Subject: Toy for next year's range: a racing car that also flies

Hello,

We import toys and sell them through discount chains, who press us for a lower price every year. For next season we need a land-and-air racing quadcopter: a toy that looks like a single-seat racing car, drives on smooth indoor floors, takes off as a quadcopter, and comes with a two-thumb gamepad on 2.4 GHz. We plan 200,000 sets a year. The landed budget leaves 16 euros a set ex works, with a few per cent to come off each year after that.

The car must fit a display tray of 230 x 160 x 65 mm and weigh less than 100 g ready to fly. We have promised 0.09 hours of flight from a single 3.7 V lithium cell, at about 20 W. Changing between driving and flying should take no more than 2 seconds, at the press of a key.

Children of eight and over will crash it. Car and gamepad must survive a fall of half a metre. On the car that means 10 N at any wheel, under either rear rotor, or on a front corner. Every blade tip needs a guard around it, and a blocked rotor must be cut off within half a second. The toy has to pass EN 71 and EN 62115.

We want to sell spare flight batteries, so a battery must change without tools and charge from any USB-C lead. The gamepad runs on three AAA cells, which should be reachable only with a tool and without leaving a small loose part on the table.

The set will be built by a plastic toy maker with its own board line. Its moulds do not fill walls under 0.7 mm reliably, and its assembly is done by hand by seasonal staff, so nothing may need fitting or adjusting.

Please send us a layout when you have one.

Kind regards

# The design

**What drives it on the floor**

Everything starts with weight. At the 100 g limit the car needs 0.98 N just to hover, so each gram spent on driving is paid for in the air. I aim for about 80 g.

The obvious car has a geared wheel motor and a steering servo. That is perhaps 7 g, and two more bought drives, all idle in flight. The rotors are already there, so I let the rear pair do both jobs: level for flight, and upright for driving, when they push the car along on free wheels. Tilting all four would need a second shaft and servo, and the rear two already give 0.6 N, three quarters of the car's weight.

The wheels must then let the car turn by unequal thrust. With four fixed wheels the front pair, which carries a quarter of the weight 83 mm ahead of the rear pair, must scrub sideways. At a friction of 0.4 that resists with 0.4 x 0.20 N x 83 mm = 6.6 mN m, which takes a thrust difference of 0.15 N at 45.5 mm, half of one rotor's 0.3 N. So the front wheels are castors with 3.5 mm of trail, and a difference of 0.05 N steers.

**Rotor size, from the tray**

A ring needs 8 mm more than its propeller for tip gap, wall and flared lip. Between the rear rings the body and tilt housings take 38 mm. A 55 mm propeller makes 2 x 63 + 38 = 164 mm, too wide. A 45 mm one makes 2 x 53 + 38 = 144 mm. Front and rear axes stand 110.3 mm apart, so the rings take 163 mm of the length and leave room for nose and wings.

Brushless motors would be more efficient, but four of them need 24 power switches; brushed ones need four. At this price I take brushed coreless motors, 7 x 20 mm. At 62,000 rpm on 3.7 V they give 0.57 mN m an ampere, so 2.4 A makes 1.37 mN m before friction, against the 1.25 that the propeller takes at full throttle. The estimated thrust is 0.3 N each: 1.2 N over 0.814 N for an 83 g car is about 1.5 on a full cell, falling to an estimated 1.24 at 3.7 V.

Each motor presses into a pod from behind until it meets a lip, so thrust seats it. Of the three spokes one is 3.4 mm wide and carries the two 0.65 mm leads in a channel, where ribs pinch them.

**Tilting two rings with one servo**

Two servos could disagree, and cost double. One servo on the tilt axis has only one output end. So a cross shaft joins both rings, and a 1.7 g servo ahead of and below it turns it through 18 and 24 teeth of module 0.7. The thrust passes through the axis, so the load is mainly the two motors hanging behind it: 2 x 3.3 g at about 10 mm is 0.7 mN m. The servo gives 12 x 24/18, less a tenth, or 14 mN m. A lug on the shaft meets the chassis at both ends of the 87 degrees.

The shaft is acetal and the pinion nylon, an unlike pair that runs dry. It lies in two open saddles with 0.3 mm of play, each closed by a small arch and one screw.

The hard case is a landing on one rear motor's tail: 10 N, 45.5 mm from the centre line. The arm has only 0.15 mm of air in the arch of the body shell, so it comes to rest there before the shaft's retainers are loaded. At that point the moment is 10 x 29.1 = 291 N mm. The 5.4 mm arm, less its lead channel, has about 12 mm³ of section modulus, so it sees about 25 MPa. Polypropylene, which yields at about 30 MPa, stands that for an instant, not as a lasting load. The arch then takes 10 x 39.1 / 10 = 39 N on a 0.75 mm edge; that and the ring's spokes have still to be worked out.

**A body that closes from above**

The chassis is the floor. Front arms, tilt shaft and flight board all drop onto it, and the shell comes down over them and is screwed from below. Notches in the shell's sides, open at the lower edge, let it pass the four arms. Their edges lean 3 degrees, because the mould halves shut on each other there.

At 200,000 a year the plastic pieces are injection moulded. Body, rings and wings are polypropylene: it is light, and it bends before it breaks. ABS would add about a sixth to their mass. The general wall is 0.75 mm, just over what the maker can fill. Polypropylene takes glue and paint badly, so the red and white panels are separate mouldings with pegs that are heat-staked inside the shell. The panels also cover windows that save weight. The warning label is 0.3 mm polypropylene sheet, so it is spot-welded to the chassis: an adhesive would let go, and the warning would be lost.

The wheels are acetal on headed stainless pins. With 10 N in the middle of an axle, 4.6 mm between cheek centres gives 11.5 N mm, or 117 MPa in a 1 mm pin. On a castor, 10 N x 3.5 mm bends the 1.5 mm king pin to 106 MPa. Both stay under the 205 MPa or so at which annealed 304 yields.

**Battery, leads and boards**

The 600 mAh cell sits in a case of its own, 52 x 27 x 12.9 mm, in the belly near the balance point. A rib in the bay lets it in one way only. A thumb tab frees the latch, and the case then pulls past a detent. The charger and USB-C socket are inside the case, so a spare charges by itself. It charges at 0.3 A, and only between 4 and 44 C at the cell.

All four motors at their limit, with the electronics, take 10.4 A. The cell is rated for 15 A, its protection for 12 A and the plug for 15 A. A shunt at each motor lets the controller hold it to 2.5 A and cut all four if one stays blocked for 0.2 s. The rear leads leave the arms inside the tilt housings, close to the axis, so the tilt mostly twists them. Motor sockets have a pitch of 1.25 mm and the lamp's 1.5 mm, so the lamp's plug fits no motor's socket.

**Building it**

The warning label is welded under the bare chassis first, and castors and wheels are pinned on. Then come servo and strap, the rear rings keyed to their shaft, retainers, pinion, front rings and flight board. The trimmed shell goes on, then the wings, the propellers are pressed on, and the battery goes in last. The gamepad is two ABS shells round one board. Its cells lie behind a door whose screw has a thin neck: once the thread is through the door, it stays there.

**Check against the brief**

- Tray: met. 205 x 144 x 54.7 mm, with the rear rings upright, in 230 x 160 x 65 mm.
- Mass under 100 g: met by estimate, 83 g, or about 88 g with all leads and board parts. The 12 g left can't be spent: at 3.7 V the rotors give about 1.24 x 0.814 = 1.01 N, which would barely lift 100 g.
- 20 W at 3.7 V: missed, with an estimated 5.9 A in a hover at 83 g, or 22 W. The current grows about as the mass to the power of 1.5, so 88 g takes 6.4 A, or 24 W: to be measured. 20 W is 5.4 A, enough for 78 g, so 5 to 10 g must still come off the car. Where body, chassis and wings can give that and still stand the falls has to be worked out, and the model doesn't have it. 0.09 h: not shown. A hover lasts 0.6 Ah / 5.9 A = 0.10 h at 83 g and 0.6 / 6.4 = 0.094 h at 88 g, but only on the whole 0.6 Ah; what the cell yields at ten times its hourly rate has to be measured. A 0.5 Ah cell, 1.6 mm thinner, would save 3 g but miss it, with 0.5 / 6.1 = 0.082 h at 85 g. A climb takes more than a hover, and at 88 g there is hardly any reserve for it: to be tested.
- Mode change within 2 s: met on paper, 87 degrees at 400 degrees a second is 0.2 s.
- 10 N at a wheel: met in the pins, to be tested in the forks and the chassis. Under a rear rotor: short landings only in the arm, to be worked out in arch and spokes, and tested. On a front corner, and the falls of car and gamepad: to be tested.
- Blade tips: met, a ring round each. The rings are open above and below, so a child's fingers can reach the turning blades. Small toy quadcopters are sold with open rings like these, and the car has no lift to spare for grilles. A label on the belly, behind the battery, and the instructions warn to keep fingers, hair and eyes away from the rotors; whether ring and warning are enough for a child of eight is to be tested under EN 71. If not, grilles are needed, and their mass must come off elsewhere.
- Blocked rotor: 0.2 s by firmware, to be tested.
- Two-thumb gamepad on 2.4 GHz: sticks and aerials are drawn, the link is to be tested.
- EN 71 and EN 62115: to be tested.
- Battery change without tools, AAA cells behind a captive screw: met. Any USB-C lead: met, because the charger board has the two 5.1 kilohm pull-downs that a lead with USB-C at both ends needs.
- 0.7 mm walls: met in the general walls. The propeller blades stay 0.75 mm thick to the trailing edge, which costs some efficiency, and thin only at the rounded leading edge.
- Hand assembly: partly met. Pieces are pressed, staked, welded, soldered, glued or screwed, and none is trimmed to fit. But the servo must stand at the right angle when its pinion goes on, the four motor plugs are alike, and both hands of propeller fit every motor shaft, so all three need a check on the line. Setting that angle by hand would be adjusting, so a fixture on the line, still to be designed, must drive the servo to it before the pinion goes on. The plugs and propellers need marks, which the model lacks.
- 200,000 a year: not shown. The processes suit it, but mould cavities, cycle times and staff have to be worked out.
- 16 euros, and a few per cent less each year: not costed; parts, moulds and labour have to be priced. Brushed motors, one servo and undriven wheels serve it.

Some weak spots stay open. The car has no brake and no reverse, and the buyer has yet to be asked whether that will do. Upright, the rear rings clear the floor by only 1.7 mm, so it needs the smooth floor of the brief. And a thrust ratio of 1.17 to 1.24 on a half-empty cell, by the heavier or the lighter estimate of mass, makes for gentle climbing. The 3 g that the cell and its case weigh more than a 0.5 Ah pack take about 0.04 of it, and whether the car still climbs is to be tested. At the 78 g that 20 W asks for, the ratio would be 1.01 / 0.765 = 1.32.

design.py (build123d, millimetres) builds the pieces and their assembly, and ends with product, the parts list, where each made piece names the folder of its shop programs. Part 1 of 3:

FILE: design.py
"""The nose points to -x."""
import functools
import math

from build123d import *


# ---- Axes
FRONT_X, FRONT_Y, FRONT_Z = -53, 40, 25.8  # middle of a front ring
TILT_X, REAR_Y, TILT_Z = 57.3, 45.5, 28  # middle of a rear ring, on the tilt axis
TILT = 87  # from the driving pose to level
WHEEL_X, WHEEL_Y, WHEEL_D, WHEEL_W, AXLE_D = 24, 19, 10, 3, 1  # the rear wheels stand under the side pods and carry three quarters of the weight
CASTOR_X, CASTOR_Y, TRAIL = -62.5, 9, 3.5  # each front wheel trails behind a king pin
CROWN_Z, CROWN_T, SLEEVE_D, CHEEK_Y, CHEEK_T = 10.6, 1.2, 3.6, 2.3, 1.1  # forks
KING_D, KING_L, KING_HEAD_D, KING_KNURL, KING_Z = 1.5, 10.7, 2.6, 3.5, CROWN_Z - 0.35  # its head keeps the fork on, with end play
AXLE_HOLE = AXLE_D - 0.02
AXLE_L, AXLE_HEAD_D, AXLE_HEAD_H, AXLE_KNURL, FORK_Y = 6, 1.8, 0.4, 1.2, 2.9  # the head bears on the fork so far from the wheel's middle

# ---- Walls, draft, screws
WALL, ABS_WALL, PAD_WALL = 0.75, 0.95, 1.5
DRAFT = 1.5
SHUT_OFF = 3  # lean of the edges of notches and windows, where the halves of a mould shut on each other
SEAM = 0.05  # air under a trim panel
TONGUE_PLAY = 0.25  # on each side of the chassis's tongues, in the shell's notches
SCREW_D, SCREW_L, PILOT, CLEAR, BOSS_D, GRIP = 1.4, 5, 1.1, 1.6, 3.2, 4.8  # tapping screws of the car
PEG_D, PEG_HOLE, PEG_L, HEAD_D, HEAD_H = 1.8, 2, 1.6, 3, 0.9  # trim pegs, heat-staked inside the shell

# ---- Rotor unit; z runs from the middle of the ring toward the propeller
RING_R, RING_BORE_R, RING_H = 26.5, 24, 7.8
LIP = RING_H / 2
POD_D, POD_TOP, POD_END = 9.2, 0.5, -13  # to take a motor of 20
SPOKE_IN, SPOKE_OUT = (4.2, -8.6), (24.4, -3)  # (r, z) of a spoke's centre line
SPOKE_W, SPOKE_ROOT, SPOKE_H = 1.3, 3.2, 1.8  # thin spokes, deeper at the pod
DUCT_W, LEAD_WAY, PINCH_RS = 3.4, 1.6, (9, 18)  # the thick spoke, its channel, and where ribs under a window pinch the leads in it
PINCH_GAP = 1.25  # between two ribs at the channel's mouth; it narrows inward and squeezes the pair of leads
LEAD_D, LEAD_Z, CHANNEL_Z = 0.65, -1.85, -1.45  # motor leads, AWG 28; their height in an arm, and the floor of its channel
MOTOR_D, MOTOR_L, MOTOR_TOP, SHAFT_D, SHAFT_L = 7, 20, -0.3, 0.8, 5.5  # coreless motor 720
MOTOR_SEAT = MOTOR_D - 0.08
COVER_END = -22.8
COVER_HOLE = 5.4  # in the floor of a motor's cover; it passes the PicoBlade plug on the motor's leads
HUB_D, HUB_Z0, HUB_Z1, BLADE_Z = 4.6, 1, 6.1, 3
PROP_R, PROP_PITCH, BLADE_T = 22.5, 22, 0.75
BLADE = [(1.5, 2.8), (5, 4.6), (9, 6.5), (13, 7.7), (17, 7.6), (20, 6.2), (21.7, 4), (PROP_R - 0.05, 1.4)]  # radius, width in plan
CAMBER = 0.06  # a blade's arch as a share of its chord; its trailing edge stays full, so that the mould fills
AEROFOIL = [(0, 0.25), (0.04, 0.55), (0.15, BLADE_T), (0.3, BLADE_T), (0.6, BLADE_T), (1, BLADE_T)]  # share of the chord behind the rounded leading edge, and thickness there
PROP_TURNS = (48, 127, -60, 42)  # where the blades stand: front left, front right, rear left, rear right
ARM_D, ARM_W, ARM_TOP, ARM_PLAY = 5.4, 4.2, 0.5, 0.3  # rear arm; front arm
KEY, KEY_Y0, KEY_Y1, KEY_TAPER = 3.6, 4, 10, 0.7  # square key of a rear arm
COLLAR_D, COLLAR_Y0, COLLAR_Y1, NECK_D = 7, 14.2, 15.3, 6.6  # keeps the arm in its housing; the arm is thicker inside it
EAR_X, EAR_Y, EAR_T = 4.4, 6.5, 1.7  # ears of a front arm

# ---- Body shell. Rows: x, half width at the shoulder, top, crown, corner across, corner down, lean of the side
BASE = 9  # the lofts start below the belly
NOSE_SILL, BELLY, TAIL_SILL = 17.5, 13.5, 15.5
SILL = [(-120, NOSE_SILL), (-44, NOSE_SILL), (-34, BELLY), (56, BELLY), (64, TAIL_SILL), (110, TAIL_SILL)]  # lower edge of the shell
NOSE_DECK = [(-106, 15.6), (-100, 17.9), (-93, 20.4), (-84.7, 23.6), (-72, 27.8), (-57, 31.7), (-41, 34.6), (-30, 35.9), (-20, 36.6)]
NOSE_SLOT = [(-69, 1.4), (-69, 2.3), (-54.8, 3.6), (-54.4, 2.9), (-54.8, 2.1)]
NOSE_PLAN = [(-93, 7.3), [(-80, 8.7), (-66, 9.9), (-47, 11.3)], (-23, 12.8)]
NOSE_COVER = [(-102.5, 1.8, 19, 0.1, 0.8, 0.6, 3), (-101.7, 4.2, 19.4, 0.2, 1.4, 0.8, 3), (-99.8, 6.2, 20.4, 0.4, 2, 1.2, 3), (-96, 7.1, 22, 0.6, 2.2, 1.5, 3),
              (-82, 8.7, 27.3, 0.9, 2.4, 1.8, 3), (-69, 9.8, 31.9, 1.1, 2.6, 1.8, 3), (-55, 10.8, 36, 1.5, 2.8, 1.8, 3), (-46, 11.5, 38, 1.6, 2.8, 1.8, 3),
              (-35, 12.3, 38.9, 1.4, 2.4, 1.6, 3), (-27, 12.8, 39, 1.1, 2, 1.4, 3)]
COWL_FOOT = [(-47.4, 0), (-45.6, 3.6), (-39, 7.4), (-30, 10.5), (-20, 12), (-8, 12.3), (6, 12)]
COWL_WAIST = [(-38.2, 0), (-36.6, 3.4), (-31.5, 6.8), (-24.6, 9.6), (-16.5, 11.2), (-6, 11.8), (6, 11.5)]
COWL_RIM = [(-26.8, 0), (-26, 3), (-23.2, 6.2), (-18.6, 8.7), (-12.5, 10.2), (-4, 11), (6, 11)]
COWL_Z, RIM_Z, RIM_SLOPE = 38, 42.2, -0.14  # foot of the cowl; rim at x = 0 and its fall toward the tail
RIM_W, SEAT_Z, HEADREST_X = 1.7, 38.5, 2.2
RIDGE = [(-45, 1, 40.6), (-39, 1.3, 43.3), (-32.5, 1.7, 45.7), (-29, 2.4, 46.8), (-26.4, 3.4, 47.3)]  # LED window: x, half width, top
LED_X, LED_Z, LED_D, LED_ROOM = -32.5, 35.6, 3, 6.6  # 3 mm lamp under it
WINDOW_PEG_X, WINDOW_PEG_Z = -39, 41.6  # the window is staked ahead of the lamp's seat
HELMET_X, HELMET_Z, HELMET_R, HELMET_PEG_X = -7.6, 46, 8, 4.4
VISOR_Z0, VISOR_Z1, VISOR_ARC = 43.4, 47.6, 170
DECK_Z, DECK_SLOPE, COVER_END_X = 42.3, -0.055, 71.5  # top of the engine cover at x = 0
ENGINE = [(HEADREST_X, 12.1), (19, 11.2), (34, 10.4), (53, 9.3), (64, 8.5), (COVER_END_X + 2, 6.8)]  # x, half width
SPINE = [(1, 3.7, 51.9, 0.3, 1.4, 1.4, 32), (12, 3.5, 51.2, 0.3, 1.4, 1.4, 26), (27, 2.9, 48.9, 0.3, 1.3, 1.3, 24), (45, 2.5, 45.6, 0.3, 1.2, 1.2, 24),
         (57, 2.3, 42.9, 0.2, 1.1, 1.1, 25), (63, 2.1, 40.9, 0.1, 1, 0.8, 30), (66, 1.3, 39.6, 0.1, 0.6, 0.4, 32)]
SHELF_Z, POD_SPLIT = 31.5, 3.7
SHELF = [(-33, 31, SHELF_Z, 0, 5, 2.6, 1.5), (-22, 33.3, SHELF_Z, 0, 6.4, 2.8, 1.5), (-12, 34.3, SHELF_Z, 0, 7, 3.4, 1.5), (-2, 34, SHELF_Z, 0, 7, 4, 1.5), (7.6, 32.9, SHELF_Z, 0, 6.6, 4.6, 1.5)]
INTAKE = [(-30, 10), [(-26.2, 15), (-24.4, 21), (-24.4, 28)], (-25, 38), (20, 38)]  # front face of a side pod
BEAD_W, BEAD_H, BEAD_Y, BEAD_END = 1, 0.6, 26.2, -13  # round the front of the shelf, and along the foot of the pod cover
GROOVE_XS, GROOVE_W, GROOVE_DEEP = (1.6, 5.9), 0.9, 0.5
SKIRT = [(4, 32.4, 30.4, 0, 7, 4.2, 1.5), (18, 29.8, 28.4, 0, 7, 4.4, 1.5), (30, 25.8, 25.8, 0, 6, 4, 1.5), (41, 21, 23.4, 0, 4, 3, 1.5), (52, 16, 21.6, 0, 2, 2, 1.5)]
FLANK = [(POD_SPLIT, 24.6, 37.4, 1.4, 2.4, 2.4, 6), (13, 23.8, 36.6, 1.4, 2.4, 2.4, 6), (23, 22.2, 34.8, 1.4, 2.4, 2.4, 6), (37, 18.6, 29.8, 1, 2.2, 2.2, 6), (53, 14.6, 24.6, 0.4, 1.6, 1.6, 6)]
LOUVRES, LOUVRE_X, LOUVRE_PITCH, LOUVRE_Y, LOUVRE = 5, 6.6, 3.8, 19.6, (2, 5.4)
POD_COVER = [(-33, 25, 36.2, 2.2, 2.6, 1.6, 4), (-24, 25.4, 37.2, 2.2, 2.6, 2, 4), (-11, 25.8, 38.2, 2, 2.6, 2.4, 4), (5, 25.1, 38, 1.8, 2.6, 2.4, 4)]
POD_COVER_PLAN = [(POD_SPLIT - 0.4, 13.7), (-4, 13.7), (-4, 12.7), (-30, 13.7), [(-26.8, 16), (-24.9, 20), (-24.4, 24)], (-24.3, 28), (POD_SPLIT - 0.4, 28)]
HOUSING_R, HOUSING_Y, COLUMN = 4.6, 16.4, (50, 64.5, 17.2, 24.8)  # tilt housing; its column: x0, x1, half width, top
FLANGE_W, FLANGE_Y = 0.9, 11.3  # where the housing meets the engine cover
TAIL_X, TAIL_Y, TAIL_Z, SCOOP_X, SCOOP_Z = 89, 16, 25.3, 75, 29.6
FIN = [(60, 22), (64, 25.9), (72, 28), (80, 30.4), (85, 30.6), (TAIL_X - 0.4, 29.9), (TAIL_X - 0.3, 22)]
SOCKET_XS, SOCKET_Y, SOCKET_Z = (-66, -44), 15.6, 27.9  # blocks beside the nose that take the front arms
BUTTON_X, BUTTON_D, BUTTON_SEAT, BUTTON_TOP, STEM_D = 9.2, 4.4, 49.4, 51.8, 2.2
NOSE_PEGS, SPINE_PEGS, POD_PEGS = [(-79, 0), (-51, 6.2), (-51, -6.2)], [(22, 0), (40, 0)], [(-19, 20.5), (-3, 20.5)]
BODY_SCREWS = [(-63.5, 0, 23.5), (-11, -27.5, 24.5), (-11, 27.5, 24.5)]  # where tower and boss meet
GUSSET = [(-91.2, 8), (-89, 11.2), (-85.8, 17.4), [(-79, 13.9), (-72, 11.9)], (-62, 11.1)]  # web between wing and nose
GUSSET_TOP = [(-94, 19.2), (-86, 21.2), (-66, 27.5), (-60, 27.5)]

# ---- Wings
WING_Z, WING_TIP_X, WING_SCREW_XS = 16.4, -103.6, (-85.5, -72)
# Front wing: y, x of the leading edge, of two steps and of the trailing edge, top at the leading and the trailing edge, foot of the spar
FLAPS = [(6.2, -102.6, -99.6, -95, -92.6, 17.6, 20.4, 16), (11, -101.8, -97.4, -92.2, -89.8, 17.7, 21, 15.8), (17, -100.6, -94.4, -88.8, -86.6, 17.9, 21.7, 15.8),
         (25, -99.4, -92.3, -84.9, -83.4, 18.1, 22.8, 17.4), (35, -98.3, -91, -83.6, -82.1, 18.4, 24, 20), (41, -97.8, -90.5, -85.6, -82, 18.6, 24.5, 21.4), (46, -97.5, -90.2, -89, -82.2, 18.7, 24.8, 22.4)]
SPAR_T, BEAM_XS = 1.3, (-97.5, -93.5)  # the trailing edge turns down as a spar; a beam under the nose cover joins the two
FENCE_YS = (17.3, 25.8, 35.4)
END_PLATE_Y, END_PLATE_T = 48.4, 2.7
END_PLATE = [(-98.7, 16), (-98.7, 17.8), (-98.5, 20.4), (-87.6, 25.2), (-86.4, 27.6), (-82.2, 28.4), (-80.9, 23.6), (-81.1, 16)]
SPOILER = [(84.7, 36.2), (91.6, 38.1), (92.1, 38.9), (97.4, 39.9), (98.3, 41.7), (99.4, 41.7)]  # top of the rear wing
SPOILER_UNDER = [(84.7, 35.2), (99.4, 39.3)]
SPOILER_Y, SPOILER_RIB_Y = 43.5, 11
SPOILER_PLATE = [(84.4, 34.9), (84.5, 41), (97.6, 46.8), (100.4, 46.8), (101.4, 40.2), (101.2, 38), (91, 34.9)]
POST_Y, POST_T, POST_XS = 8, 1.6, (79, 87.4)
FOOT_X, FOOT_Z, FOOT_FLOOR, SOCKET_D = 81.4, 22, 0.8, 4.9  # a boss under each post stands in a socket of the shell
TAIL_SCREWS = [(FOOT_X, s * POST_Y, FOOT_Z - FOOT_FLOOR) for s in (-1, 1)]  # through chassis and shell into the rear wing

# ---- Inside the car
MODULE, GEAR_TEETH, PINION_TEETH, GEAR_Y0, GEAR_Y1 = 0.7, 24, 18, 1.3, 4.3
JOURNAL_D, BARREL_D, BARREL_Y, LUG_R, STOP_Y = 7, 8.4, 4.7, 6, -2.9
SADDLE_Y, SADDLE_W, RETAINER_X, RETAINER_T, JOURNAL_PLAY = 6.4, 3, TILT_X + 6.8, 1.2, 0.3
SERVO_Z = 20.8
SERVO_X = TILT_X - math.sqrt((MODULE * (GEAR_TEETH + PINION_TEETH) / 2) ** 2 - (TILT_Z - SERVO_Z) ** 2)
SERVO_L, SERVO_W, SERVO_Y0, SERVO_Y1, SPLINE_D = 13.5, 6.2, -13, 0.8, 3.2  # 1.7 g micro servo
HUB_Y = GEAR_Y1 + 0.9  # the pinion's screw bears here
SERVO_X0, SERVO_X1, SERVO_TOP = SERVO_X + SERVO_W / 2 - SERVO_L, SERVO_X + SERVO_W / 2, SERVO_Z + SERVO_W / 2
STRAP_Y, STRAP_XS, STRAP_Z, STRAP_SQUEEZE = -6.2, (SERVO_X0 - 2.2, SERVO_X1 + 2.2), SERVO_TOP + 0.3, 0.2  # the screws bend the strap so far over the servo
SERVO_EAR_Y, SERVO_EAR_L, SERVO_EAR_T, SERVO_PLAY = -1.6, 2.2, 0.8, 0.1  # its two ears stand in slots of the cradle
PACK_X, PACK_L, PACK_W, PACK_R, PACK_Z0, PACK_SEAM, PACK_Z1, PACK_WALL, PACK_EDGE = 0.6, 52, 27, 3, 9, 18.1, 21.9, 0.9, 0.5
VENT_PITCH, VENT_X, VENT_ENDS = 2.6, 15, (-6.5, -6.5, -13, -16.5)  # lengthwise lines on the battery's face: their start, and their ends from the middle outward
CROSS_VENTS = [(-9, 4.5), (-12.6, 5.4), (-16.2, 7.9), (-19.8, 10)]  # crosswise lines: x, half length
BAY_PLAY, BAY_TOP, FINGER_W, FINGER_L = 0.2, PACK_Z1 + 0.3, 14, 9
BAY_KEY_X, BAY_KEY_W, BAY_KEY_H = 19, 1.6, 1.4  # a rib from the bay's mouth up, so that the battery enters one way only
WARNING_X, WARNING = 46, (16, 24, 0.3)  # label under the belly, behind the battery, spot-welded at its corners
LATCH_X0, LATCH_X1, LATCH_Y, LATCH_T, LATCH_Z0, LATCH_Z1, LATCH_SWING = -14, 3, PACK_W / 2 + 0.4, 1.8, PACK_Z0 - 1, PACK_Z0 + 5.6, 7  # both sprung arms
LATCH_GAP_Y = LATCH_Y + LATCH_T + 2.6
BARB_L, BARB, DETENT, TAB_L, TAB_Z = 4, 1.2, 0.9, 9, 4.8  # the left arm hooks under the battery and has a thumb tab; the right one yields to a pull of 5 N
CELL_X0, CELL_L, CELL_W, CELL_T = -24.2, 37, 22, 9.6  # lithium-polymer cell 962235, 2 longer with its protection circuit
CELL_PAD, CELL_PAD_R = (24, 12, 2), 2  # self-adhesive foam on the cell, which the lid squeezes to 1.5; the cell may swell by 0.8
CHARGER_X0, CHARGER_X1, CHARGER_Y0, CHARGER_Y1, CHARGER_Z, BOARD_T = 14, 25.5, -10.7, 11.7, 13.9, 0.8
USB_Y, USB_W, PLUG_X, PLUG_Y, PLUG_W, PLUG_L, PLUG_TOP, PLUG_PITCH = -3.6, 9.4, 22.5, 7, 3, 5.4, 28.4, 2.5  # USB-C opening; battery connector
PLUG_EAR_Y, PLUG_EAR_T = PLUG_Y - 4.8, 1
TAIL_ROOM = 1.8  # the rib under the battery's socket is notched so deep for its solder tails
PLUG_PINS = [(PLUG_X, PLUG_Y + s * PLUG_PITCH / 2) for s in (-1, 1)]  # plus and minus
CELL_PADS, USB_X = [(CHARGER_X0 + 2.9, 3), (CHARGER_X0 + 2.9, -7)], CHARGER_X1 - 2.4  # plus and minus; the mouth of the USB-C socket lies 0.1 inside the case
THERMISTOR_PAD, CHARGE_LAMP = (CHARGER_X0 + 1.3, 7.4), (CHARGER_X1 - 3.6, 10.4)
BOARD_X0, BOARD_X1, BOARD_W, BOARD_Z, DAMPER_T = -21, 19, 34, 26.8, 0.85
BOARD_TOP = BOARD_Z + BOARD_T
BOARD_HOLES = [(x, y) for x in (-17.8, 15.8) for y in (-13.2, 13.2)]
MOTOR_SOCKETS, LED_SOCKET, SERVO_SOCKET = [(-18, -7), (-18, 7), (16.4, -7), (16.4, 7)], (-18.4, 0), (16.4, 0)  # keyed sockets
SOCKET_PITCH, SOCKET_H = 1.25, 5.6  # Molex PicoBlade
LED_PITCH, LED_SOCKET_L, LED_SOCKET_W, LED_SOCKET_OFF = 1.5, 4.5, 3.5, 0.45  # JST ZH, so that the LED's plug fits no motor's socket; its body stands off its pins
SUPPLY_PADS, SUPPLY_D = [(11.6, -15.3), (11.6, 15.3)], 1.3  # plus and minus; their leads are AWG 22
AERIAL_PAD, BAROMETER = (-0.8, -15), (-9.2, 13.4)
FOAM_D, FOAM_T = 5.2, 3  # in a collar under the shell; the barometer squeezes it by 30%
SWITCH_W, SWITCH_BODY, SWITCH_H, KEY_TRAVEL = 6, 3.5, 7, 0.25  # tactile switch 6 x 6 x 7
KEY_LIFT, BUTTON_LIFT = 0.3, 0.5  # a key rests on its switch, and may rise so far to its seat

# ---- Gamepad, about the middle between its sticks; its top edge is +y
PAD_AT, PAD_TURN = (-9.5, -91.9), 6.7
PAD_SEAM, PAD_TOP, PAD_CROWN_R, PAD_CROWN_Y = 14, 28, 380, -8
PAD_EDGE = [(0, 26.8), (17, 26.6), (35, 25), (47, 22), (55.5, 16), (61.3, 5), (65.2, -12), (66.8, -30), (66, -46), (62, -59), (55.8, -66.8), (48.5, -68.9),
            (41.8, -66.5), (35.8, -59.8), (30.3, -52.8), (23.3, -46.3), (13, -42.4), (0, -41)]
PAD_FACE = [(0, 24), (17, 23.8), (34, 22.4), (45, 19.6), (52.5, 14), (58.2, 3.7), (62, -13), (63.2, -29), (62.2, -43), (58.6, -54.4), (54, -60.6), (49, -62.6),
            (44.2, -61), (38.8, -55.2), (33, -48), (25, -41.4), (13.5, -37), (0, -35.8)]
PAD_CORNER_R, BOX_CORNER_R = PAD_WALL / 2, 0.6  # inside corners of both shells, and of the cells' bay
PAD_BACK = [(PAD_SEAM, 0), (10, 0.9), (5, 3.4), (0, 7)]  # height and inset of the back shell
STUB, STUB_TOP, STUB_BOTTOM = [(19.5, 20), (12, 35.6), (9.4, 37.3)], 23, 9
STICK_X, STICK_Z, STICK_TOP, STICK_SWING, NECK_R = 35, 21, 41, 25, 2.6
BEZEL_R, WINDOW, WINDOW_R, DOME_R, SKIRT_Z = 16, 17, 5, 12.6, 4.3
KEYS = [(-10.4, -1.6), (10.4, -1.6), (-10.4, -15.3), (10.4, -15.3), (-20.3, -25.2), (0, -25.7), (20.3, -25.2)]
KEY_D, KEY_TOP, KEY_SEAT, KEY_PLAY = 10, 29.6, 24, 0.4
LAMP_Y, LAMP_HOLE, WAVE_RS = 6.8, 3.3, (4.2, 6.8, 9.4, 12)
STUDS, STUD_R, LEVER_D, LEVER_FLAT, LEVER_Z0, LEVER_Z1 = 12, 3.8, 4, 1.4, 6.2, 11
PAD_BOARD_Z, PAD_BOARD_T = 14.5, 1.2
PAD_BOARD_TOP = PAD_BOARD_Z + PAD_BOARD_T
PAD_BOARD = [(38, 20.3), (46.5, 13), (46.5, -20), (35, -32)]  # right half
PAD_BOARD_SCREWS = [(s * x, y) for x, y in ((20.5, 11.5), (32, -22)) for s in (-1, 1)]
PAD_SCREWS = [(s * x, y) for x, y in ((11.5, 14.6), (51, -46)) for s in (-1, 1)]
PAD_SCREW_D, PAD_SCREW_L, PAD_PILOT, PAD_CLEAR, PAD_BOSS_D, PAD_TOWER_Z = 2, 6, 1.6, 2.2, 4.4, 11
SHOULDER_X, SHOULDER_Y, SHOULDER_Z, SHOULDER_W, SHOULDER_H, SHOULDER_OUT = 28, 20.4, 11.4, 12.6, 4.6, 27
SHOULDER_PINS_Y = SHOULDER_Y - 3.85  # the switch's pins, behind the tip of its plunger
AAA_D, AAA_L, AAA_Z, AAA_YS, AAA_WAYS = 10.3, 44.3, 7, (-20.4, -9.5, 1.4), (1, -1, 1)  # three AAA cells (IEC R03), and where plus points along x
BOX_X, BOX_Y0, BOX_Y1, BOX_TOP, BOX_WALL = 25, -26, 7, 12.4, 1.2  # their bay
CRADLE_X, CRADLE_Z, CRADLE_D = 12, 9.3, 10.6
DOOR_T, DOOR_SCREW_Y, DOOR_CUP, DOOR_TAB_X, DOOR_FLOOR = 1.3, 12.2, 3, 12, 1.2
DOOR_SCREW_L, DOOR_NECK_D, DOOR_NECK_L, DOOR_HOLE = 7, 1.4, 2, 1.7  # once its thread is through the door's hole, the screw stays in the door
STRIP_T, CONTACT_W, CONTACT_Z0, CONTACT_BARB, BOSS_TOP_D, BOSS_H = 0.3, 9, 1.8, 0.2, 3.4, 0.6  # cell contacts, with a boss for each cell
TAG_W, TAG_Z, TAG_L, TAG_EYE, TAG_R = 2.8, 10.2, 5.5, 1.1, 0.3  # solder tag, folded out over the bay's wall
COIL_WIRE, COIL_D, COIL_TURNS, COIL_FREE = 0.5, 6, 3, 7.5  # 2.5 N on the shortest cell, 4 N on the longest; it closes without taking a set
COIL_L = 2 * (BOX_X - STRIP_T) - BOSS_H - AAA_L
BUZZER, BUZZER_Z, SOUND_HOLE, SOUND_TUBE = (STICK_X, 0), 10.4, 2.2, 9
PAD_SOCKET, PAD_AERIAL_PAD, POWER_KEY = (40, -16), (-15.5, 9.6), 5


# ---------------------------------------------------------------- Shapes that many pieces use
def tan(degrees):
    return math.tan(math.radians(degrees))


def between(points, x):
    """The height at x of a line through (x, height) points."""
    (x0, z0), (x1, z1) = next((a, b) for a, b in zip(points, points[1:]) if x <= b[0] or b is points[-1])
    return z0 + (z1 - z0) * (x - x0) / (x1 - x0)


def eased(rows, count):
    """Rows at even steps, on curves that pass through the given ones and never overshoot them."""
    steps = [math.dist(a[:3], b[:3]) for a, b in zip(rows, rows[1:])]
    rates = [[(v - u) / h for u, v in zip(a, b)] for a, b, h in zip(rows, rows[1:], steps)]
    slopes = [rates[0], *([2 * p * q / (p + q) if p * q > 0 else 0 for p, q in zip(a, b)] for a, b in zip(rates, rates[1:])), rates[-1]]
    out = []
    for i in range(count):
        s, k = i * sum(steps) / (count - 1), 0
        while k < len(steps) - 1 and s > steps[k]:
            s, k = s - steps[k], k + 1
        t, h = s / steps[k], steps[k]
        out.append([(1 + 2 * t) * (1 - t) ** 2 * a + t * (1 - t) ** 2 * h * p + t * t * (3 - 2 * t) * b + t * t * (t - 1) * h * q
                    for a, b, p, q in zip(rows[k], rows[k + 1], slopes[k], slopes[k + 1])])
    return out


def arch(x, half, top, crown, across, down, lean, base):
    """A section across x: leaning sides, round shoulders and a crowned top."""
    f, shoulder = 1 - across / half, top - crown
    apex = (top - f * shoulder / 2) / (1 - f / 2)
    right = [(half + tan(lean) * (shoulder - base), base), (half + tan(lean) * down, shoulder - down), (half, shoulder), (half - across, apex - f * (apex - shoulder))]
    a, b = ([Vector(x, s * y, z) for y, z in right] for s in (1, -1))
    return Wire([Edge.make_line(a[0], a[1]), Edge.make_bezier(*a[1:]), Edge.make_bezier(a[3], Vector(x, 0, apex), b[3]),
                 Edge.make_bezier(*b[:0:-1]), Edge.make_line(b[1], b[0]), Edge.make_line(b[0], a[0])])


def hull(rows, t=0.0, count=9, base=BASE):
    """A smooth body along x through arches; t gives the body that lies so far inside it."""
    rows, sections = eased(rows, count), []
    for k, (x, half, top, crown, across, down, lean) in enumerate(rows):
        a, b = rows[max(k - 1, 0)], rows[min(k + 1, count - 1)]
        wide, high = (min(math.hypot(1, (b[i] - a[i]) / (b[0] - a[0])), 1.4) for i in (1, 2))
        half += t * (high * tan(lean) - wide * math.hypot(1, tan(lean)))
        sections.append(arch(x, half, top - t * high, crown, min(max(across - 0.6 * t, 0.3), 0.8 * half), max(down - 0.6 * t, 0.3), lean, base - t))
    return Solid.make_loft(sections)


def moved_in(points, by):
    """The points of a closed outline, moved inward by one distance or by one each."""
    n = len(points)
    hand = math.copysign(1, sum(p[0] * q[1] - p[1] * q[0] for p, q in zip(points, points[1:] + points[:1])))
    out = []
    for k in range(n):
        p = Vector(*points[k])
        a, b = (p - Vector(*points[k - 1])).normalized(), (Vector(*points[(k + 1) % n]) - p).normalized()
        q = p + Vector(-a.Y - b.Y, a.X + b.X) * (hand * (by[k] if isinstance(by, list) else by) / (1 + a.dot(b)))
        out.append((q.X, q.Y))
    return out


def outline(path, place, inset=0.0):
    """A closed wire. In path a pair is a corner, and a list holds the points of a curve between two corners."""
    flat = [(p, isinstance(item, tuple)) for item in path for p in (item if isinstance(item, list) else [item])]
    points = [Vector(place(*p)) for p in moved_in([p for p, _ in flat], inset)]
    corners = [k for k, (_, corner) in enumerate(flat) if corner] + [len(flat)]
    runs = [(points + points[:1])[i:j + 1] for i, j in zip(corners, corners[1:])]
    return Wire([Edge.make_spline(run) if len(run) > 2 else Edge.make_line(*run) for run in runs])


def flipped(path):
    """The path on the other side of the x axis, run backward."""
    return [flipped(p) if isinstance(p, list) else (p[0], -p[1]) for p in path[::-1]]


def block(path, z0, z1, inset=0.0, draft=DRAFT):
    """The plan outline holds at z1, and spreads by the draft toward z0, which may lie above or below."""
    return Solid.make_loft([outline(path, lambda x, y: (x, y, z0), inset - abs(z1 - z0) * tan(draft)), outline(path, lambda x, y: (x, y, z1), inset)], ruled=True)


def across(path, y0, y1, inset=0.0):
    """An outline in (x, z), drawn from y0 to y1."""
    return Solid.extrude(Face(outline(path, lambda x, z: (x, y0, z), inset)), (0, y1 - y0, 0))


def rect(x0, x1, y0, y1):
    return [(x0, y0), (x1, y0), (x1, y1), (x0, y1)]


def box(x0, x1, y0, y1, z0, z1):
    return Solid.make_box(abs(x1 - x0), abs(y1 - y0), abs(z1 - z0), Plane((min(x0, x1), min(y0, y1), min(z0, z1))))


def post(x, y, z0, z1, d, draft=0.0):
    """A round post or pin of diameter d at z1, which spreads by the draft toward z0."""
    place, h = Plane((x, y, z1), z_dir=(0, 0, z0 - z1)), abs(z1 - z0)
    return Solid.make_cone(d / 2, d / 2 + h * tan(draft), h, place) if draft else Solid.make_cylinder(d / 2, h, place)


def rod(x, z, y0, y1, d):
    """A cylinder along y."""
    return Solid.make_cylinder(d / 2, abs(y1 - y0), Plane((x, y0, z), x_dir=(0, 0, -1), z_dir=(0, y1 - y0, 0)))


def turned(path):
    """An outline in (r, z), turned about z."""
    return Solid.revolve(Face(outline(path, lambda r, z: (r, 0, z))), 360, Axis.Z)


def both(shape):
    return [shape, shape.mirror(Plane.XZ)]


def under(points, lift=0.0):
    """All that lies under a line in (x, z); a list in it is a curve."""
    up = lambda p: [up(q) for q in p] if isinstance(p, list) else (p[0], p[1] + lift)
    return across([*up(points), (points[-1][0], -40), (points[0][0], -40)], -90, 90)


def curved(points):
    return [points[0], points[1:-1], points[-1]]


def plate(profile, parting, y, t):
    """An end plate of thickness t inside y, which thins both ways from its parting line; both are given in (x, z)."""
    lean = 14 * tan(1.2)
    hexagon = lambda z: [(y - t, z), (y - t + lean, z - 14), (y - lean, z - 14), (y, z), (y - lean, z + 14), (y - t + lean, z + 14)]
    return across(profile, y - t - 1, y + 1) & Solid.make_loft([outline(hexagon(z), lambda v, w: (x, v, w)) for x, z in parting], ruled=True)


def rounded_block(x, length, width, r, z0, z1, inset=0.0, draft=1.0):
    """A block with round corners about (x, 0), as for block()."""
    def wire(z, i):
        face = Face.make_rect(length - 2 * i, width - 2 * i, Plane((x, 0, z)))
        return face.fillet_2d(r - i, face.vertices()).outer_wire()
    return Solid.make_loft([wire(z0, inset - abs(z1 - z0) * tan(draft)), wire(z1, inset)], ruled=True)


def bore(x, y, mouth, end, d):
    """A blind hole along z with a lead-in at its mouth."""
    way = math.copysign(1, end - mouth)
    return turned([(0, mouth - way), (d / 2 + 0.25, mouth - way), (d / 2 + 0.25, mouth), (d / 2, mouth + 0.35 * way), (d / 2, end), (0, end)]).translate((x, y, 0))


def peg(x, y, seat, top, staked):
    """A trim peg down through the shell. Its head is staked against the seat; before that, it is a stud of the same volume."""
    r, rim, crown = PEG_D / 2, HEAD_D / 2, HEAD_D / 2 - 0.4
    stud = HEAD_H * (rim * rim + rim * crown + crown * crown) / (3 * r * r)
    end = [(0, seat - HEAD_H), (crown, seat - HEAD_H), (rim, seat), (r, seat)] if staked else [(0, seat - stud), (r - 0.15, seat - stud), (r, seat - stud + 0.3)]
    waist = min(seat + PEG_L + 0.4, top - 0.5)
    return turned([*end, (r, waist), (r + (top - waist) * tan(1), top), (0, top)]).translate((x, y, 0))


def tower(x, y, floor, top, d, wall):
    """A hollow screw tower that rises from a floor: its outside with a cup for the boss above, and the room for the screw's head."""
    outside = turned([(0, floor), (d / 2 + wall + (top - floor) * tan(1), floor), (d / 2 + wall, top + 0.8), (d / 2, top + 0.8), (d / 2 - 0.1, top), (0, top)])
    return outside.translate((x, y, 0)), post(x, y, floor - 3, top - wall - 0.1, d - 0.3, 1)


def gear_outline(teeth, backlash=0.14):
    """Involute teeth, 20 degrees; one tooth points along +x."""
    pitch = MODULE * teeth / 2
    base, tip, root = pitch * math.cos(math.radians(20)), pitch + MODULE, pitch - 1.25 * MODULE
    roll = lambda r: math.tan(math.acos(base / r)) - math.acos(base / r)
    half = lambda r: (math.pi * MODULE - backlash) / (4 * pitch) + roll(pitch) - roll(max(r, base))
    flank, path = [root, base, (base + pitch) / 2, pitch, (pitch + tip) / 2, tip], []
    for k in range(teeth):
        up, down = ([(r * math.cos(a := 2 * math.pi * k / teeth + s * half(r)), r * math.sin(a)) for r in flank[::-s]] for s in (-1, 1))
        path += [up[0], up[1], up[2:-1], up[-1], down[0], down[1:-2], down[-2], down[-1]]
    return Face(outline(path, lambda x, y: (x, y, 0)))


# ---------------------------------------------------------------- Rotor unit
def spoke_z(r):
    return between([SPOKE_IN, SPOKE_OUT], r)


def duct(width, sink=0.0, drop=0.0):
    """The thick spoke along +x; narrower and sunk, the channel under it."""
    tops = [(POD_D / 2 - 0.6 + 0.6 * bool(sink), -6.4), (20, -1), (22, 1.2), (RING_BORE_R + 0.5, 1.2)]
    side = across([*((r, z - sink) for r, z in tops), (tops[-1][0], -LIP - drop), (tops[0][0], spoke_z(tops[0][0]) - SPOKE_H / 2 - drop)], -width, width)
    return side & block(rect(0, 30, -width / 2, width / 2), -14, 2, draft=0.7)


def lead_channel(to):
    """The way of a motor's leads, under the thick spoke and out along the arm."""
    pinches = [rib for r in PINCH_RS for rib in both(block(rect(r - 0.4, r + 0.4, PINCH_GAP / 2, 2), 2, spoke_z(r) - 1.5, draft=0.6))]
    return duct(LEAD_WAY, 0.95, 2) - pinches + block(rect(RING_BORE_R - 1, to, -LEAD_WAY / 2 - 0.05, LEAD_WAY / 2 + 0.05), -6, CHANNEL_Z, draft=0.7)


def motor_windows():
    """Three windows that cool the motor."""
    return [box(3.1, 5.3, -1, 1, POD_TOP - 2.7, POD_TOP + 1).rotate(Axis.Z, a) for a in (0, 120, 240)]


def cover_slots():
    slot = block(rect(1.1, 6, -1.4, 1.4), COVER_END - 1, MOTOR_TOP - MOTOR_L + 1.6, draft=1)
    return [slot, slot.rotate(Axis.Z, 180)]


@functools.cache
def guard():
    """Ring, three spokes and motor pod; the thick spoke points to +x."""
    with BuildPart() as ring:
        with BuildSketch(Plane.XZ):
            with BuildLine():
                Polyline((RING_BORE_R + 0.12, 0.4), (RING_BORE_R, -LIP), (RING_BORE_R + WALL, -LIP), (RING_BORE_R + WALL + 0.12, 0.3))
                RadiusArc((RING_BORE_R + WALL + 0.12, 0.3), (RING_R, LIP - 0.5), 4.2)
                Polyline((RING_R, LIP - 0.5), (RING_R, LIP), (RING_R - 0.75, LIP))
                RadiusArc((RING_R - 0.75, LIP), (RING_BORE_R + 0.12, 0.4), -5)
            make_face()
            Polygon((0, POD_END), (POD_D / 2 - 0.08, POD_END), (POD_D / 2, spoke_z(POD_D / 2)), (POD_D / 2 - 0.12, POD_TOP - 0.5), (POD_D / 2 - 0.6, POD_TOP), (0, POD_TOP), align=None)
        revolve(axis=Axis.Z)
        thin = across([(r, z + h / 2) for (r, z), h in ((SPOKE_IN, -SPOKE_ROOT), (SPOKE_OUT, -SPOKE_H), (SPOKE_OUT, SPOKE_H), (SPOKE_IN, SPOKE_ROOT))], -SPOKE_W / 2, SPOKE_W / 2)
        add([thin.rotate(Axis.Z, a) for a in (120, 240)] + [duct(DUCT_W)])
        ear = across([(4, -10.4), (5.6, -10), (6.3, -9), (6.3, -7.6), (6.2, -5.6), (5.6, -4.6), (4, -4.6)], -1.5, 1.5) & block(rect(3, 7, -1, 1), -11, -4, draft=0.7)
        add([ear.rotate(Axis.Z, a) for a in (60, 180, 300)])
        seat = MOTOR_SEAT / 2  # grips all round at the top, and by three crush ribs below; thrust presses the motor onto the lip
        pocket = turned([(0, POD_END), (seat + 0.35, POD_END), (seat + 0.17, POD_END + 0.4), (seat + 0.07, MOTOR_TOP - 3.2), (seat, MOTOR_TOP - 2.9), (seat, MOTOR_TOP), (2.5, MOTOR_TOP), (2.5, POD_TOP), (0, POD_TOP)])
        rib = across([(seat + 0.005, MOTOR_TOP - 2.9), (seat + 0.005, POD_END + 1.6), (seat + 0.3, POD_END + 0.6), (seat + 0.3, MOTOR_TOP - 2.9)], -0.3, 0.3)
        add(pocket - [rib.rotate(Axis.Z, a) for a in (60, 180, 300)], mode=Mode.SUBTRACT)
        add(motor_windows(), mode=Mode.SUBTRACT)
        add([block(rect(r - 1.6, r + 1.6, -0.55, 0.55), 2, spoke_z(r), draft=0.6) for r in PINCH_RS], mode=Mode.SUBTRACT)
        root = block(rect(RING_BORE_R + 0.4, RING_R + 0.05, -ARM_D / 2 - 0.1, ARM_D / 2 + 0.1), -LIP, LIP - 0.3, draft=-0.7)
        add(root - turned([(0, 0.3), (RING_BORE_R + 0.5, 0.3), (RING_R - 0.6, LIP), (0, LIP)]))
    return ring.part


def make_front_ring():
    end, ears = FRONT_Y - 3.5, FRONT_Y - EAR_Y
    with BuildPart() as part:
        add(guard())
        add(block(rect(RING_R - 0.5, end, -ARM_W / 2, ARM_W / 2), -LIP, ARM_TOP, draft=0.7))
        with BuildSketch(Plane.XY.offset(-LIP)):
            with Locations((ears, 0)):
                SlotCenterToCenter(2 * EAR_X, 4.2, rotation=90)
        extrude(amount=EAR_T)
        add([post(ears, EAR_X, -5, 0, CLEAR), post(ears, -EAR_X, -5, 0, PEG_HOLE), lead_channel(end + 1)], mode=Mode.SUBTRACT)
    return part.part


def make_rear_ring():
    shoulder, end = REAR_Y - KEY_Y1, REAR_Y - KEY_Y0
    with BuildPart() as part:
        add(guard())
        with BuildSketch(Plane.YZ.offset(RING_R - 0.5)):
            Circle(ARM_D / 2)
        extrude(amount=shoulder - RING_R + 0.5)
        x0, x1 = REAR_Y - COLLAR_Y1, REAR_Y - COLLAR_Y0
        collar = [(0, x0), (ARM_D / 2, x0), (COLLAR_D / 2, x0 + 0.05), (COLLAR_D / 2, x1 - 0.05), (NECK_D / 2, x1), (NECK_D / 2, shoulder - 0.4), (NECK_D / 2 - 0.4, shoulder), (0, shoulder)]
        add(turned(collar).rotate(Axis.Y, 90))
        with BuildSketch(Plane.YZ.offset(shoulder)):
            Rectangle(KEY + 0.05, KEY + 0.05)
        extrude(amount=end - shoulder, taper=KEY_TAPER)
        chamfer(part.faces().sort_by(Axis.X)[-1].edges(), 0.4)
        flat = [(x1 - 0.1, -4), (x1, CHANNEL_Z - 0.4), (x1 + 0.4, CHANNEL_Z), (shoulder - 1, CHANNEL_Z), (shoulder - 0.6, CHANNEL_Z - 0.4), (shoulder + 0.1, CHANNEL_Z - 0.4), (shoulder + 0.1, -4)]
        add([lead_channel(x1 + 1), across(flat, -4, 4)], mode=Mode.SUBTRACT)  # the leads leave the arm over a flat inside the housing, which also clears the stub of the shaft's gate
        add(block(rect(x1, shoulder - 0.8, -0.5, 0.5), NECK_D, 1.2, draft=1), mode=Mode.SUBTRACT)  # cores the neck out
    return part.part


def make_motor_cover():
    """Pressed onto the motor's tail; its two prongs are the foot, and the leads turn round between them."""
    tail, top = MOTOR_TOP - MOTOR_L, POD_END - 0.1
    with BuildPart() as part:
        with BuildSketch(Plane.XZ):
            Polygon((COVER_HOLE / 2 + 0.05, tail), (MOTOR_SEAT / 2, tail), (MOTOR_SEAT / 2, tail + 4), (MOTOR_SEAT / 2 + 0.12, top - 0.4), (MOTOR_SEAT / 2 + 0.25, top), (POD_D / 2 - 0.08, top), (POD_D / 2 - 0.3, COVER_END + 0.4),
                    (POD_D / 2 - 0.6, COVER_END), (3.3, COVER_END), (3.2, tail - WALL), (COVER_HOLE / 2, tail - WALL), align=None)
        revolve(axis=Axis.Z)
        add(cover_slots(), mode=Mode.SUBTRACT)
    return part.part


def blade_rows(hand):
    """Radius, half width and slope of each section of a blade."""
    return [(r, w / 2, hand * min(PROP_PITCH / (2 * math.pi * r), 0.62)) for r, w, _ in eased([(r, w, 0) for r, w in BLADE], 12)]


def blade_z(y, half, slope):
    """The mean line of a section: a parabola over its chord."""
    return BLADE_Z + y * slope + CAMBER * 2 * half * (1 - (y / half) ** 2) * math.hypot(1, slope)


def propeller(hand):
    """hand 1 lifts when it turns anticlockwise."""
    sections, shares = [], [share for share, _ in AEROFOIL]
    for r, half, slope in blade_rows(hand):
        stations = [(hand * half * (1 - 2 * share), t * math.hypot(1, slope)) for share, t in AEROFOIL]
        back, face = ([Vector(r, y, blade_z(y, half, slope) + s * height / 2) for y, height in stations] for s in (1, -1))
        sections.append(Wire([Edge.make_line(face[0], back[0]), Edge.make_spline(back, parameters=shares), Edge.make_line(back[-1], face[-1]), Edge.make_spline(face, parameters=shares)]))
    with BuildPart() as part:
        with BuildSketch(Plane.XZ):
            Polygon((0, HUB_Z0), (HUB_D / 2 - 0.3, HUB_Z0), (HUB_D / 2, BLADE_Z - 1.5), (HUB_D / 2, BLADE_Z + 1.5), (HUB_D / 2 - 0.06, HUB_Z1 - 0.4), (HUB_D / 2 - 0.45, HUB_Z1), (0, HUB_Z1), align=None)
        revolve(axis=Axis.Z)
        with PolarLocations(0, 2):
            add(Solid.make_loft(sections))
        bore = (SHAFT_D - 0.05) / 2  # pressed onto the 0.8 motor shaft
        add(turned([(0, HUB_Z0), (bore + 0.3, HUB_Z0), (bore, HUB_Z0 + 0.4), (bore, HUB_Z1 - 1.5), (0.8, HUB_Z1 - 1.5), (0.85, HUB_Z1), (0, HUB_Z1)]), mode=Mode.SUBTRACT)
    return part.part


def make_propeller_a():
    return propeller(1)


def make_propeller_b():
    return propeller(-1)

def make_motor():
    tail = MOTOR_TOP - MOTOR_L
    with BuildPart() as part:
        with BuildSketch(Plane.XZ):
            Polygon((0, tail), (MOTOR_D / 2 - 0.2, tail), (MOTOR_D / 2, tail + 0.2), (MOTOR_D / 2, MOTOR_TOP - 0.3), (MOTOR_D / 2 - 0.3, MOTOR_TOP),
                    (1.2, MOTOR_TOP), (1.2, MOTOR_TOP + 0.8), (SHAFT_D / 2 + 0.02, MOTOR_TOP + 0.8), (SHAFT_D / 2 + 0.02, MOTOR_TOP - 2), (2.7, MOTOR_TOP - 2), (2.7, tail + 3),
                    (SHAFT_D / 2 + 0.02, tail + 3), (SHAFT_D / 2 + 0.02, tail + 1), (0, tail + 1), align=None)
        revolve(axis=Axis.Z)
    return part.part


def make_motor_rotor():
    """Shaft and cup winding."""
    tail = MOTOR_TOP - MOTOR_L
    with BuildPart() as part:
        with BuildSketch(Plane.XZ):
            Polygon((0, tail + 1.05), (SHAFT_D / 2, tail + 1.05), (SHAFT_D / 2, tail + 3.1), (2.5, tail + 3.1), (2.5, MOTOR_TOP - 2.1), (SHAFT_D / 2, MOTOR_TOP - 2.1),
                    (SHAFT_D / 2, MOTOR_TOP + SHAFT_L), (0, MOTOR_TOP + SHAFT_L), align=None)
        revolve(axis=Axis.Z)
    return part.part


# ---------------------------------------------------------------- Body
def deck_z(x):
    return DECK_Z + DECK_SLOPE * x


def scoop_z(x):
    return between([(SCOOP_X, TAIL_Z), (TAIL_X, SCOOP_Z)], x)


def horseshoe(half):
    """A closed outline from one half of a curve that begins on the centre line."""
    return [flipped(half)[0], flipped(half)[1:] + half[1:-1], half[-1]]


def cowl(t=0.0):
    """The cowl round the cockpit: upright to its foot, then swept back to the rim."""
    rim = lambda f, drop: lambda x, y: (x, y, COWL_Z + f * (RIM_Z + RIM_SLOPE * x - COWL_Z) - drop)
    back = lambda half: horseshoe([(x + 1.6 * t * max(1 - y / 10, 0), y) for x, y in half])
    foot = outline(back(COWL_FOOT), rim(0, 0), t)
    top = Solid.make_loft([foot, outline(back(COWL_WAIST), rim(0.46, 0.3 * t), t), outline(back(COWL_RIM), rim(1, t), t)])
    return top + Solid.make_loft([outline(back(COWL_FOOT), lambda x, y: (x, y, 28), t - 10 * tan(DRAFT)), foot], ruled=True)


def cockpit(t=0.0):
    """The well that the helmet stands in; t grows it."""
    plan = horseshoe([*COWL_RIM[:-1], (HEADREST_X + RIM_W - 0.1, COWL_RIM[-1][1])])
    return block(plan, 56, SEAT_Z - t, RIM_W + 0.2 - t)


def grooves(t=0.0):
    """Two panel lines down each side pod."""
    cuts = []
    for x in GROOVE_XS:
        half, w = between([r[:2] for r in SHELF], x), GROOVE_W / 2 + t
        line = [(half + 0.45, BASE - 2), (half + 0.05, SHELF_Z - 4.4), (half - 1.7, SHELF_Z - 1.2), (half - 6, SHELF_Z - 0.05), (FLANK[0][1] + 1.6, SHELF_Z - 0.05)]
        path = [(y - (GROOVE_DEEP + t) * (k < 3), z - (GROOVE_DEEP + t) * (k > 1)) for k, (y, z) in enumerate(line)] + [(line[-1][0], SHELF_Z + 3), (half + 5, SHELF_Z + 3), (half + 5, BASE - 2)]
        cuts += both(Solid.extrude(Face(outline(path, lambda y, z: (x - 3, y, z))), (6, 0, 0)) & block(rect(x - w, x + w, 0, 50), SHELF_Z + 4, BASE - 3, draft=0.6))
    return cuts


def socket_plan():
    """The blocks beside the nose; each is hollowed to its ring."""
    r = RING_R + 0.6
    edge = lambda x: (x, FRONT_Y - math.sqrt(r * r - (x - FRONT_X) ** 2))
    x0, x1 = SOCKET_XS
    half = [(x0, SOCKET_Y), (x0 + 1.2, SOCKET_Y), [edge(x0 + 6), edge(FRONT_X), edge(x1 - 4)], edge(x1)]
    return half + flipped(half)


def tail(t=0.0):
    deck = [(COLUMN[0] + 4, BASE - t), (COLUMN[0] + 4, TAIL_Z - t), (SCOOP_X, TAIL_Z - t), (TAIL_X + 2, scoop_z(TAIL_X + 2) - 1.05 * t), (TAIL_X + 2, BASE - t)]
    half = [(COLUMN[0], TAIL_Y - 1), (TAIL_X - 6, TAIL_Y), (TAIL_X - 1.6, TAIL_Y), (TAIL_X, TAIL_Y - 1.6)]
    return across(deck, -20, 20) & block(half + flipped(half), BASE - 2, SCOOP_Z + 2, t)


def housing(half, t=0.0, grow=0.0):
    """The arch over the tilt axis; grown, its flange."""
    r = HOUSING_R + grow
    side = [(TILT_X - r - 0.2, 20), (TILT_X - r, TILT_Z), [(TILT_X - 0.7 * r, TILT_Z + 0.71 * r), (TILT_X, TILT_Z + r), (TILT_X + 0.7 * r, TILT_Z + 0.71 * r)], (TILT_X + r, TILT_Z), (TILT_X + r + 0.2, 20)]
    return across(side, -20, 20, t) & block(rect(40, 70, -half, half), 19, 34, t)


def shelf_bead():
    plan = INTAKE + [(INTAKE[-1][0], INTAKE[0][1])]
    rim = block(plan, SHELF_Z - 4, SHELF_Z + 1, 0.15, 1) - block(plan, SHELF_Z + 2, SHELF_Z - 5, BEAD_W, 1) & box(-40, BEAD_END, BEAD_Y + 0.3, 36, 0, 40)
    foot = block(rect(INTAKE[1][-1][0] + 0.5, BEAD_END, BEAD_Y, BEAD_Y + BEAD_W), SHELF_Z - 0.5, SHELF_Z + 1, draft=1)
    return (rim + foot) & hull(SHELF, 0.15, 6).translate((0, 0, BEAD_H + 0.15))


@functools.cache
def skin(t=0.0):
    """The body shell as one solid; with t, the room that lies so far inside it."""
    low, (x0, x1, half, top) = BASE - t, COLUMN
    with BuildPart() as body:
        add(hull([(x + t * (x == HEADREST_X), w, deck_z(x), 0, 1.8, 1.8, 6) for x, w in ENGINE], t) & block(rect(-20, COVER_END_X, -30, 30), low - 1, deck_z(COVER_END_X) + 8, t - 0.3, 2.5))
        add(hull(SHELF, t, 6) & block(INTAKE[:-1] + [(SHELF[-1][0] - 0.4, 38), (SHELF[-1][0] - 0.4, -38)] + flipped(INTAKE[:-1]), low - 1, SHELF_Z + 1, t, 1))
        add(hull(SKIRT, t, 7))
        add(hull([(FLANK[0][0] - 1, *FLANK[0][1:]), *FLANK[1:]], t, 8) & block(rect(POD_SPLIT, 70, -40, 40), low - 1, 39, t, 1))
        add(grooves(t), mode=Mode.SUBTRACT)
        add(block(NOSE_PLAN + flipped(NOSE_PLAN), low, 38, t + 0.2, 1) & under(curved(NOSE_DECK), -1.06 * t))
        add(block(GUSSET + flipped(GUSSET), low, 28, t + 0.1, 1) & under(GUSSET_TOP, -1.06 * t))
        add(cowl(t))
        add(block(socket_plan(), low, SOCKET_Z - t, t, 1))
        add(block(rect(x0, x1, -half, half), low, top - t, t))
        add(housing(HOUSING_Y, t))
        add(tail(t))
        add(cockpit(t), mode=Mode.SUBTRACT)
        if t:
            add(box(-21, HEADREST_X + t, -15, 15, SEAT_Z - t, 50), mode=Mode.SUBTRACT)  # the rim is solid
    return body.part


def tail_fin():
    side = across(FIN, TAIL_Y - 4, TAIL_Y + 1)
    lean = Solid.extrude(Face(outline([(TAIL_Y - 3.3, 24.4), (TAIL_Y - 2.7, 31), (TAIL_Y - 1.8, 31), (TAIL_Y - 0.45, 25.6), (TAIL_Y - 0.5, 24.4)], lambda y, z: (55, y, z))), (40, 0, 0))
    return side & lean


def nose_z(x):
    return between(NOSE_DECK, x)


def arm_notches(inset=0.0):
    """The leaning sides of the notches for a front arm and a rear arm; with an inset, those of the tongues that close them."""
    front, rear = ARM_W / 2 + 0.15, (ARM_D + ARM_PLAY) / 2
    return (block(rect(FRONT_X - front, FRONT_X + front, 11, 20), BASE, FRONT_Z + ARM_TOP + 0.1, inset, SHUT_OFF),
            block(rect(TILT_X - rear, TILT_X + rear, HOUSING_Y - 2, 22), BASE, TILT_Z, inset, SHUT_OFF))


def arm_slots():
    """Notches in the shell's sides, open at the sill; the rear ones are arched over the tilt axis."""
    front, rear = arm_notches()
    vault = rod(TILT_X, TILT_Z, HOUSING_Y - 2, 22, ARM_D + ARM_PLAY) & block(rect(40, 70, 0, 21), BASE, TILT_Z + ARM_D, draft=SHUT_OFF)
    return both(front) + both(rear + vault)


def make_body_shell():
    helmet_pegs = [(HELMET_X + s * HELMET_PEG_X, 0) for s in (-1, 1)]
    pegs = [*((x, y, nose_z(x)) for x, y in NOSE_PEGS), *((x, y, deck_z(x)) for x, y in SPINE_PEGS), *((x, y, SEAT_Z) for x, y in helmet_pegs), (WINDOW_PEG_X, 0, WINDOW_PEG_Z),
            *((x, s * y, SHELF_Z) for x, y in POD_PEGS for s in (-1, 1))]
    screws = BODY_SCREWS + [(x, 0, NOSE_SILL) for x in WING_SCREW_XS]
    with BuildPart() as part:
        add(skin() - skin(WALL))
        add(under(SILL), mode=Mode.SUBTRACT)
        add(both(tail_fin() - tail(WALL - 0.1)))
        add([housing(FLANGE_Y, grow=FLANGE_W) - skin(WALL / 2), *both(shelf_bead() - hull(SHELF, WALL / 2, 6))])
        add(hull(SPINE, 0.1, base=36) & block(rect(HEADREST_X + 0.15, HEADREST_X + 1.2, -15, 15), DECK_Z - 0.6, 53, draft=0.6))  # headrest
        bosses = [post(x, y, min(z + 10, 32), z, BOSS_D, 0.7) for x, y, z in screws] + [post(x, y, z + 1, z - PEG_L, PEG_HOLE + 1.8) for x, y, z in pegs]
        bosses += [post(LED_X, 0, 46, LED_Z + 1, LED_D + 1.8, 0.7), post(*BAROMETER, SEAT_Z, SHELF_Z - WALL - 1, FOAM_D + 1.5, 0.7) - post(*BAROMETER, 28, SHELF_Z - WALL, FOAM_D - 0.1)]
        bosses += [post(x, y, SCOOP_Z, z, SOCKET_D, 0.7) for x, y, z in TAIL_SCREWS]
        add(skin(WALL / 2) & Compound(bosses))
        add([bore(x, y, z, z + GRIP, PILOT) for x, y, z in screws] + [bore(x, y, z + 0.1, z - PEG_L - 1, PEG_HOLE) for x, y, z in pegs], mode=Mode.SUBTRACT)
        add([bore(LED_X, 0, LED_Z + 1, LED_Z + LED_ROOM, LED_D - 0.04), post(LED_X, 0, LED_Z, 48, PEG_HOLE), post(BUTTON_X, 0, 39, 44, STEM_D + 0.4), *arm_slots()], mode=Mode.SUBTRACT)
        add([hole for x, y, z in TAIL_SCREWS for hole in (post(x, y, SCOOP_Z, FOOT_Z, BOSS_D + 0.2, 0.7), post(x, y, z - 1, FOOT_Z, CLEAR))], mode=Mode.SUBTRACT)
        with BuildSketch(Plane.XY.offset(25)):  # the trim panels cover windows that save weight
            with Locations((-66, 5.8), (-66, -5.8)):
                RectangleRounded(20, 3.6, 1.5)
            with Locations((15.4, 0)):
                RectangleRounded(7, 12.5, 2)
            with Locations((31, 0)):
                RectangleRounded(12, 9, 2)
            with Locations((50, 0)):
                RectangleRounded(14, 5, 2)
            with GridLocations(0, 40.6, 1, 2), Locations((-11, 0)):
                RectangleRounded(10.5, 6.8, 2)
        extrude(amount=20, mode=Mode.SUBTRACT)
        with BuildSketch(Plane.XY.offset(31)):  # louvres
            with Locations(*((LOUVRE_X + k * LOUVRE_PITCH, s * (LOUVRE_Y - 0.35 * k)) for k in range(LOUVRES) for s in (-1, 1))):
                RectangleRounded(*LOUVRE, 0.6)
        extrude(amount=8, mode=Mode.SUBTRACT)
    return part.part


def make_nose_cover(staked=True):
    with BuildPart() as part:
        add(hull(NOSE_COVER, 0, 26, 14) - hull(NOSE_COVER[3:-1], WALL, 16, 14))
        add([under(curved(NOSE_DECK), SEAM), box(-110, -90, -10, 10, 0, NOSE_SILL + 0.1), block(horseshoe(COWL_FOOT), 20, 45, -0.3, 0)], mode=Mode.SUBTRACT)
        add([peg(x, y, nose_z(x) - PEG_L, between([(r[0], r[2]) for r in NOSE_COVER], x) - 0.5 - 0.075 * abs(y), staked) for x, y in NOSE_PEGS])
        add(both(block(NOSE_SLOT, 28, 40, draft=0)), mode=Mode.SUBTRACT)
    return part.part


def make_spine_cover(staked=True):
    crest = lambda x: between([(r[0], r[2]) for r in SPINE], x)
    with BuildPart() as part:
        add(hull(SPINE, 0, 14, 36) - hull(SPINE[:-2], WALL, 10, 36))
        add([under([(x, deck_z(x)) for x in (-10, 80)], SEAM), box(-5, HEADREST_X + 1.4, -20, 20, 30, 60)], mode=Mode.SUBTRACT)
        add([peg(x, y, deck_z(x) - PEG_L, crest(x) - 0.45, staked) for x, y in SPINE_PEGS] + [post(BUTTON_X, 0, BUTTON_SEAT, crest(BUTTON_X) - 0.6, BUTTON_D + 2)])
        add(post(BUTTON_X, 0, 45, 55, BUTTON_D + 0.3), mode=Mode.SUBTRACT)
        with Locations((BUTTON_X + 4.2, 0, crest(BUTTON_X + 4.2) + 0.8)):
            Box(0.5, 9, 2, mode=Mode.SUBTRACT)  # panel line behind the button
    return part.part


def make_pod_cover_right(staked=True):
    with BuildPart() as part:
        add(hull(POD_COVER, 0, 6, 28) - hull(POD_COVER, WALL, 6, 28))
        add(block(POD_COVER_PLAN, SHELF_Z + SEAM, 40, 0.1, 0.7), mode=Mode.INTERSECT)
        add([peg(x, y, SHELF_Z - PEG_L, between([(r[0], r[2]) for r in POD_COVER], x) - 1.85, staked) for x, y in POD_PEGS])
    return part.part


def make_pod_cover_left(staked=True):
    with BuildPart() as part:
        add(make_pod_cover_right(staked))
        mirror(about=Plane.XZ, mode=Mode.REPLACE)
    return part.part
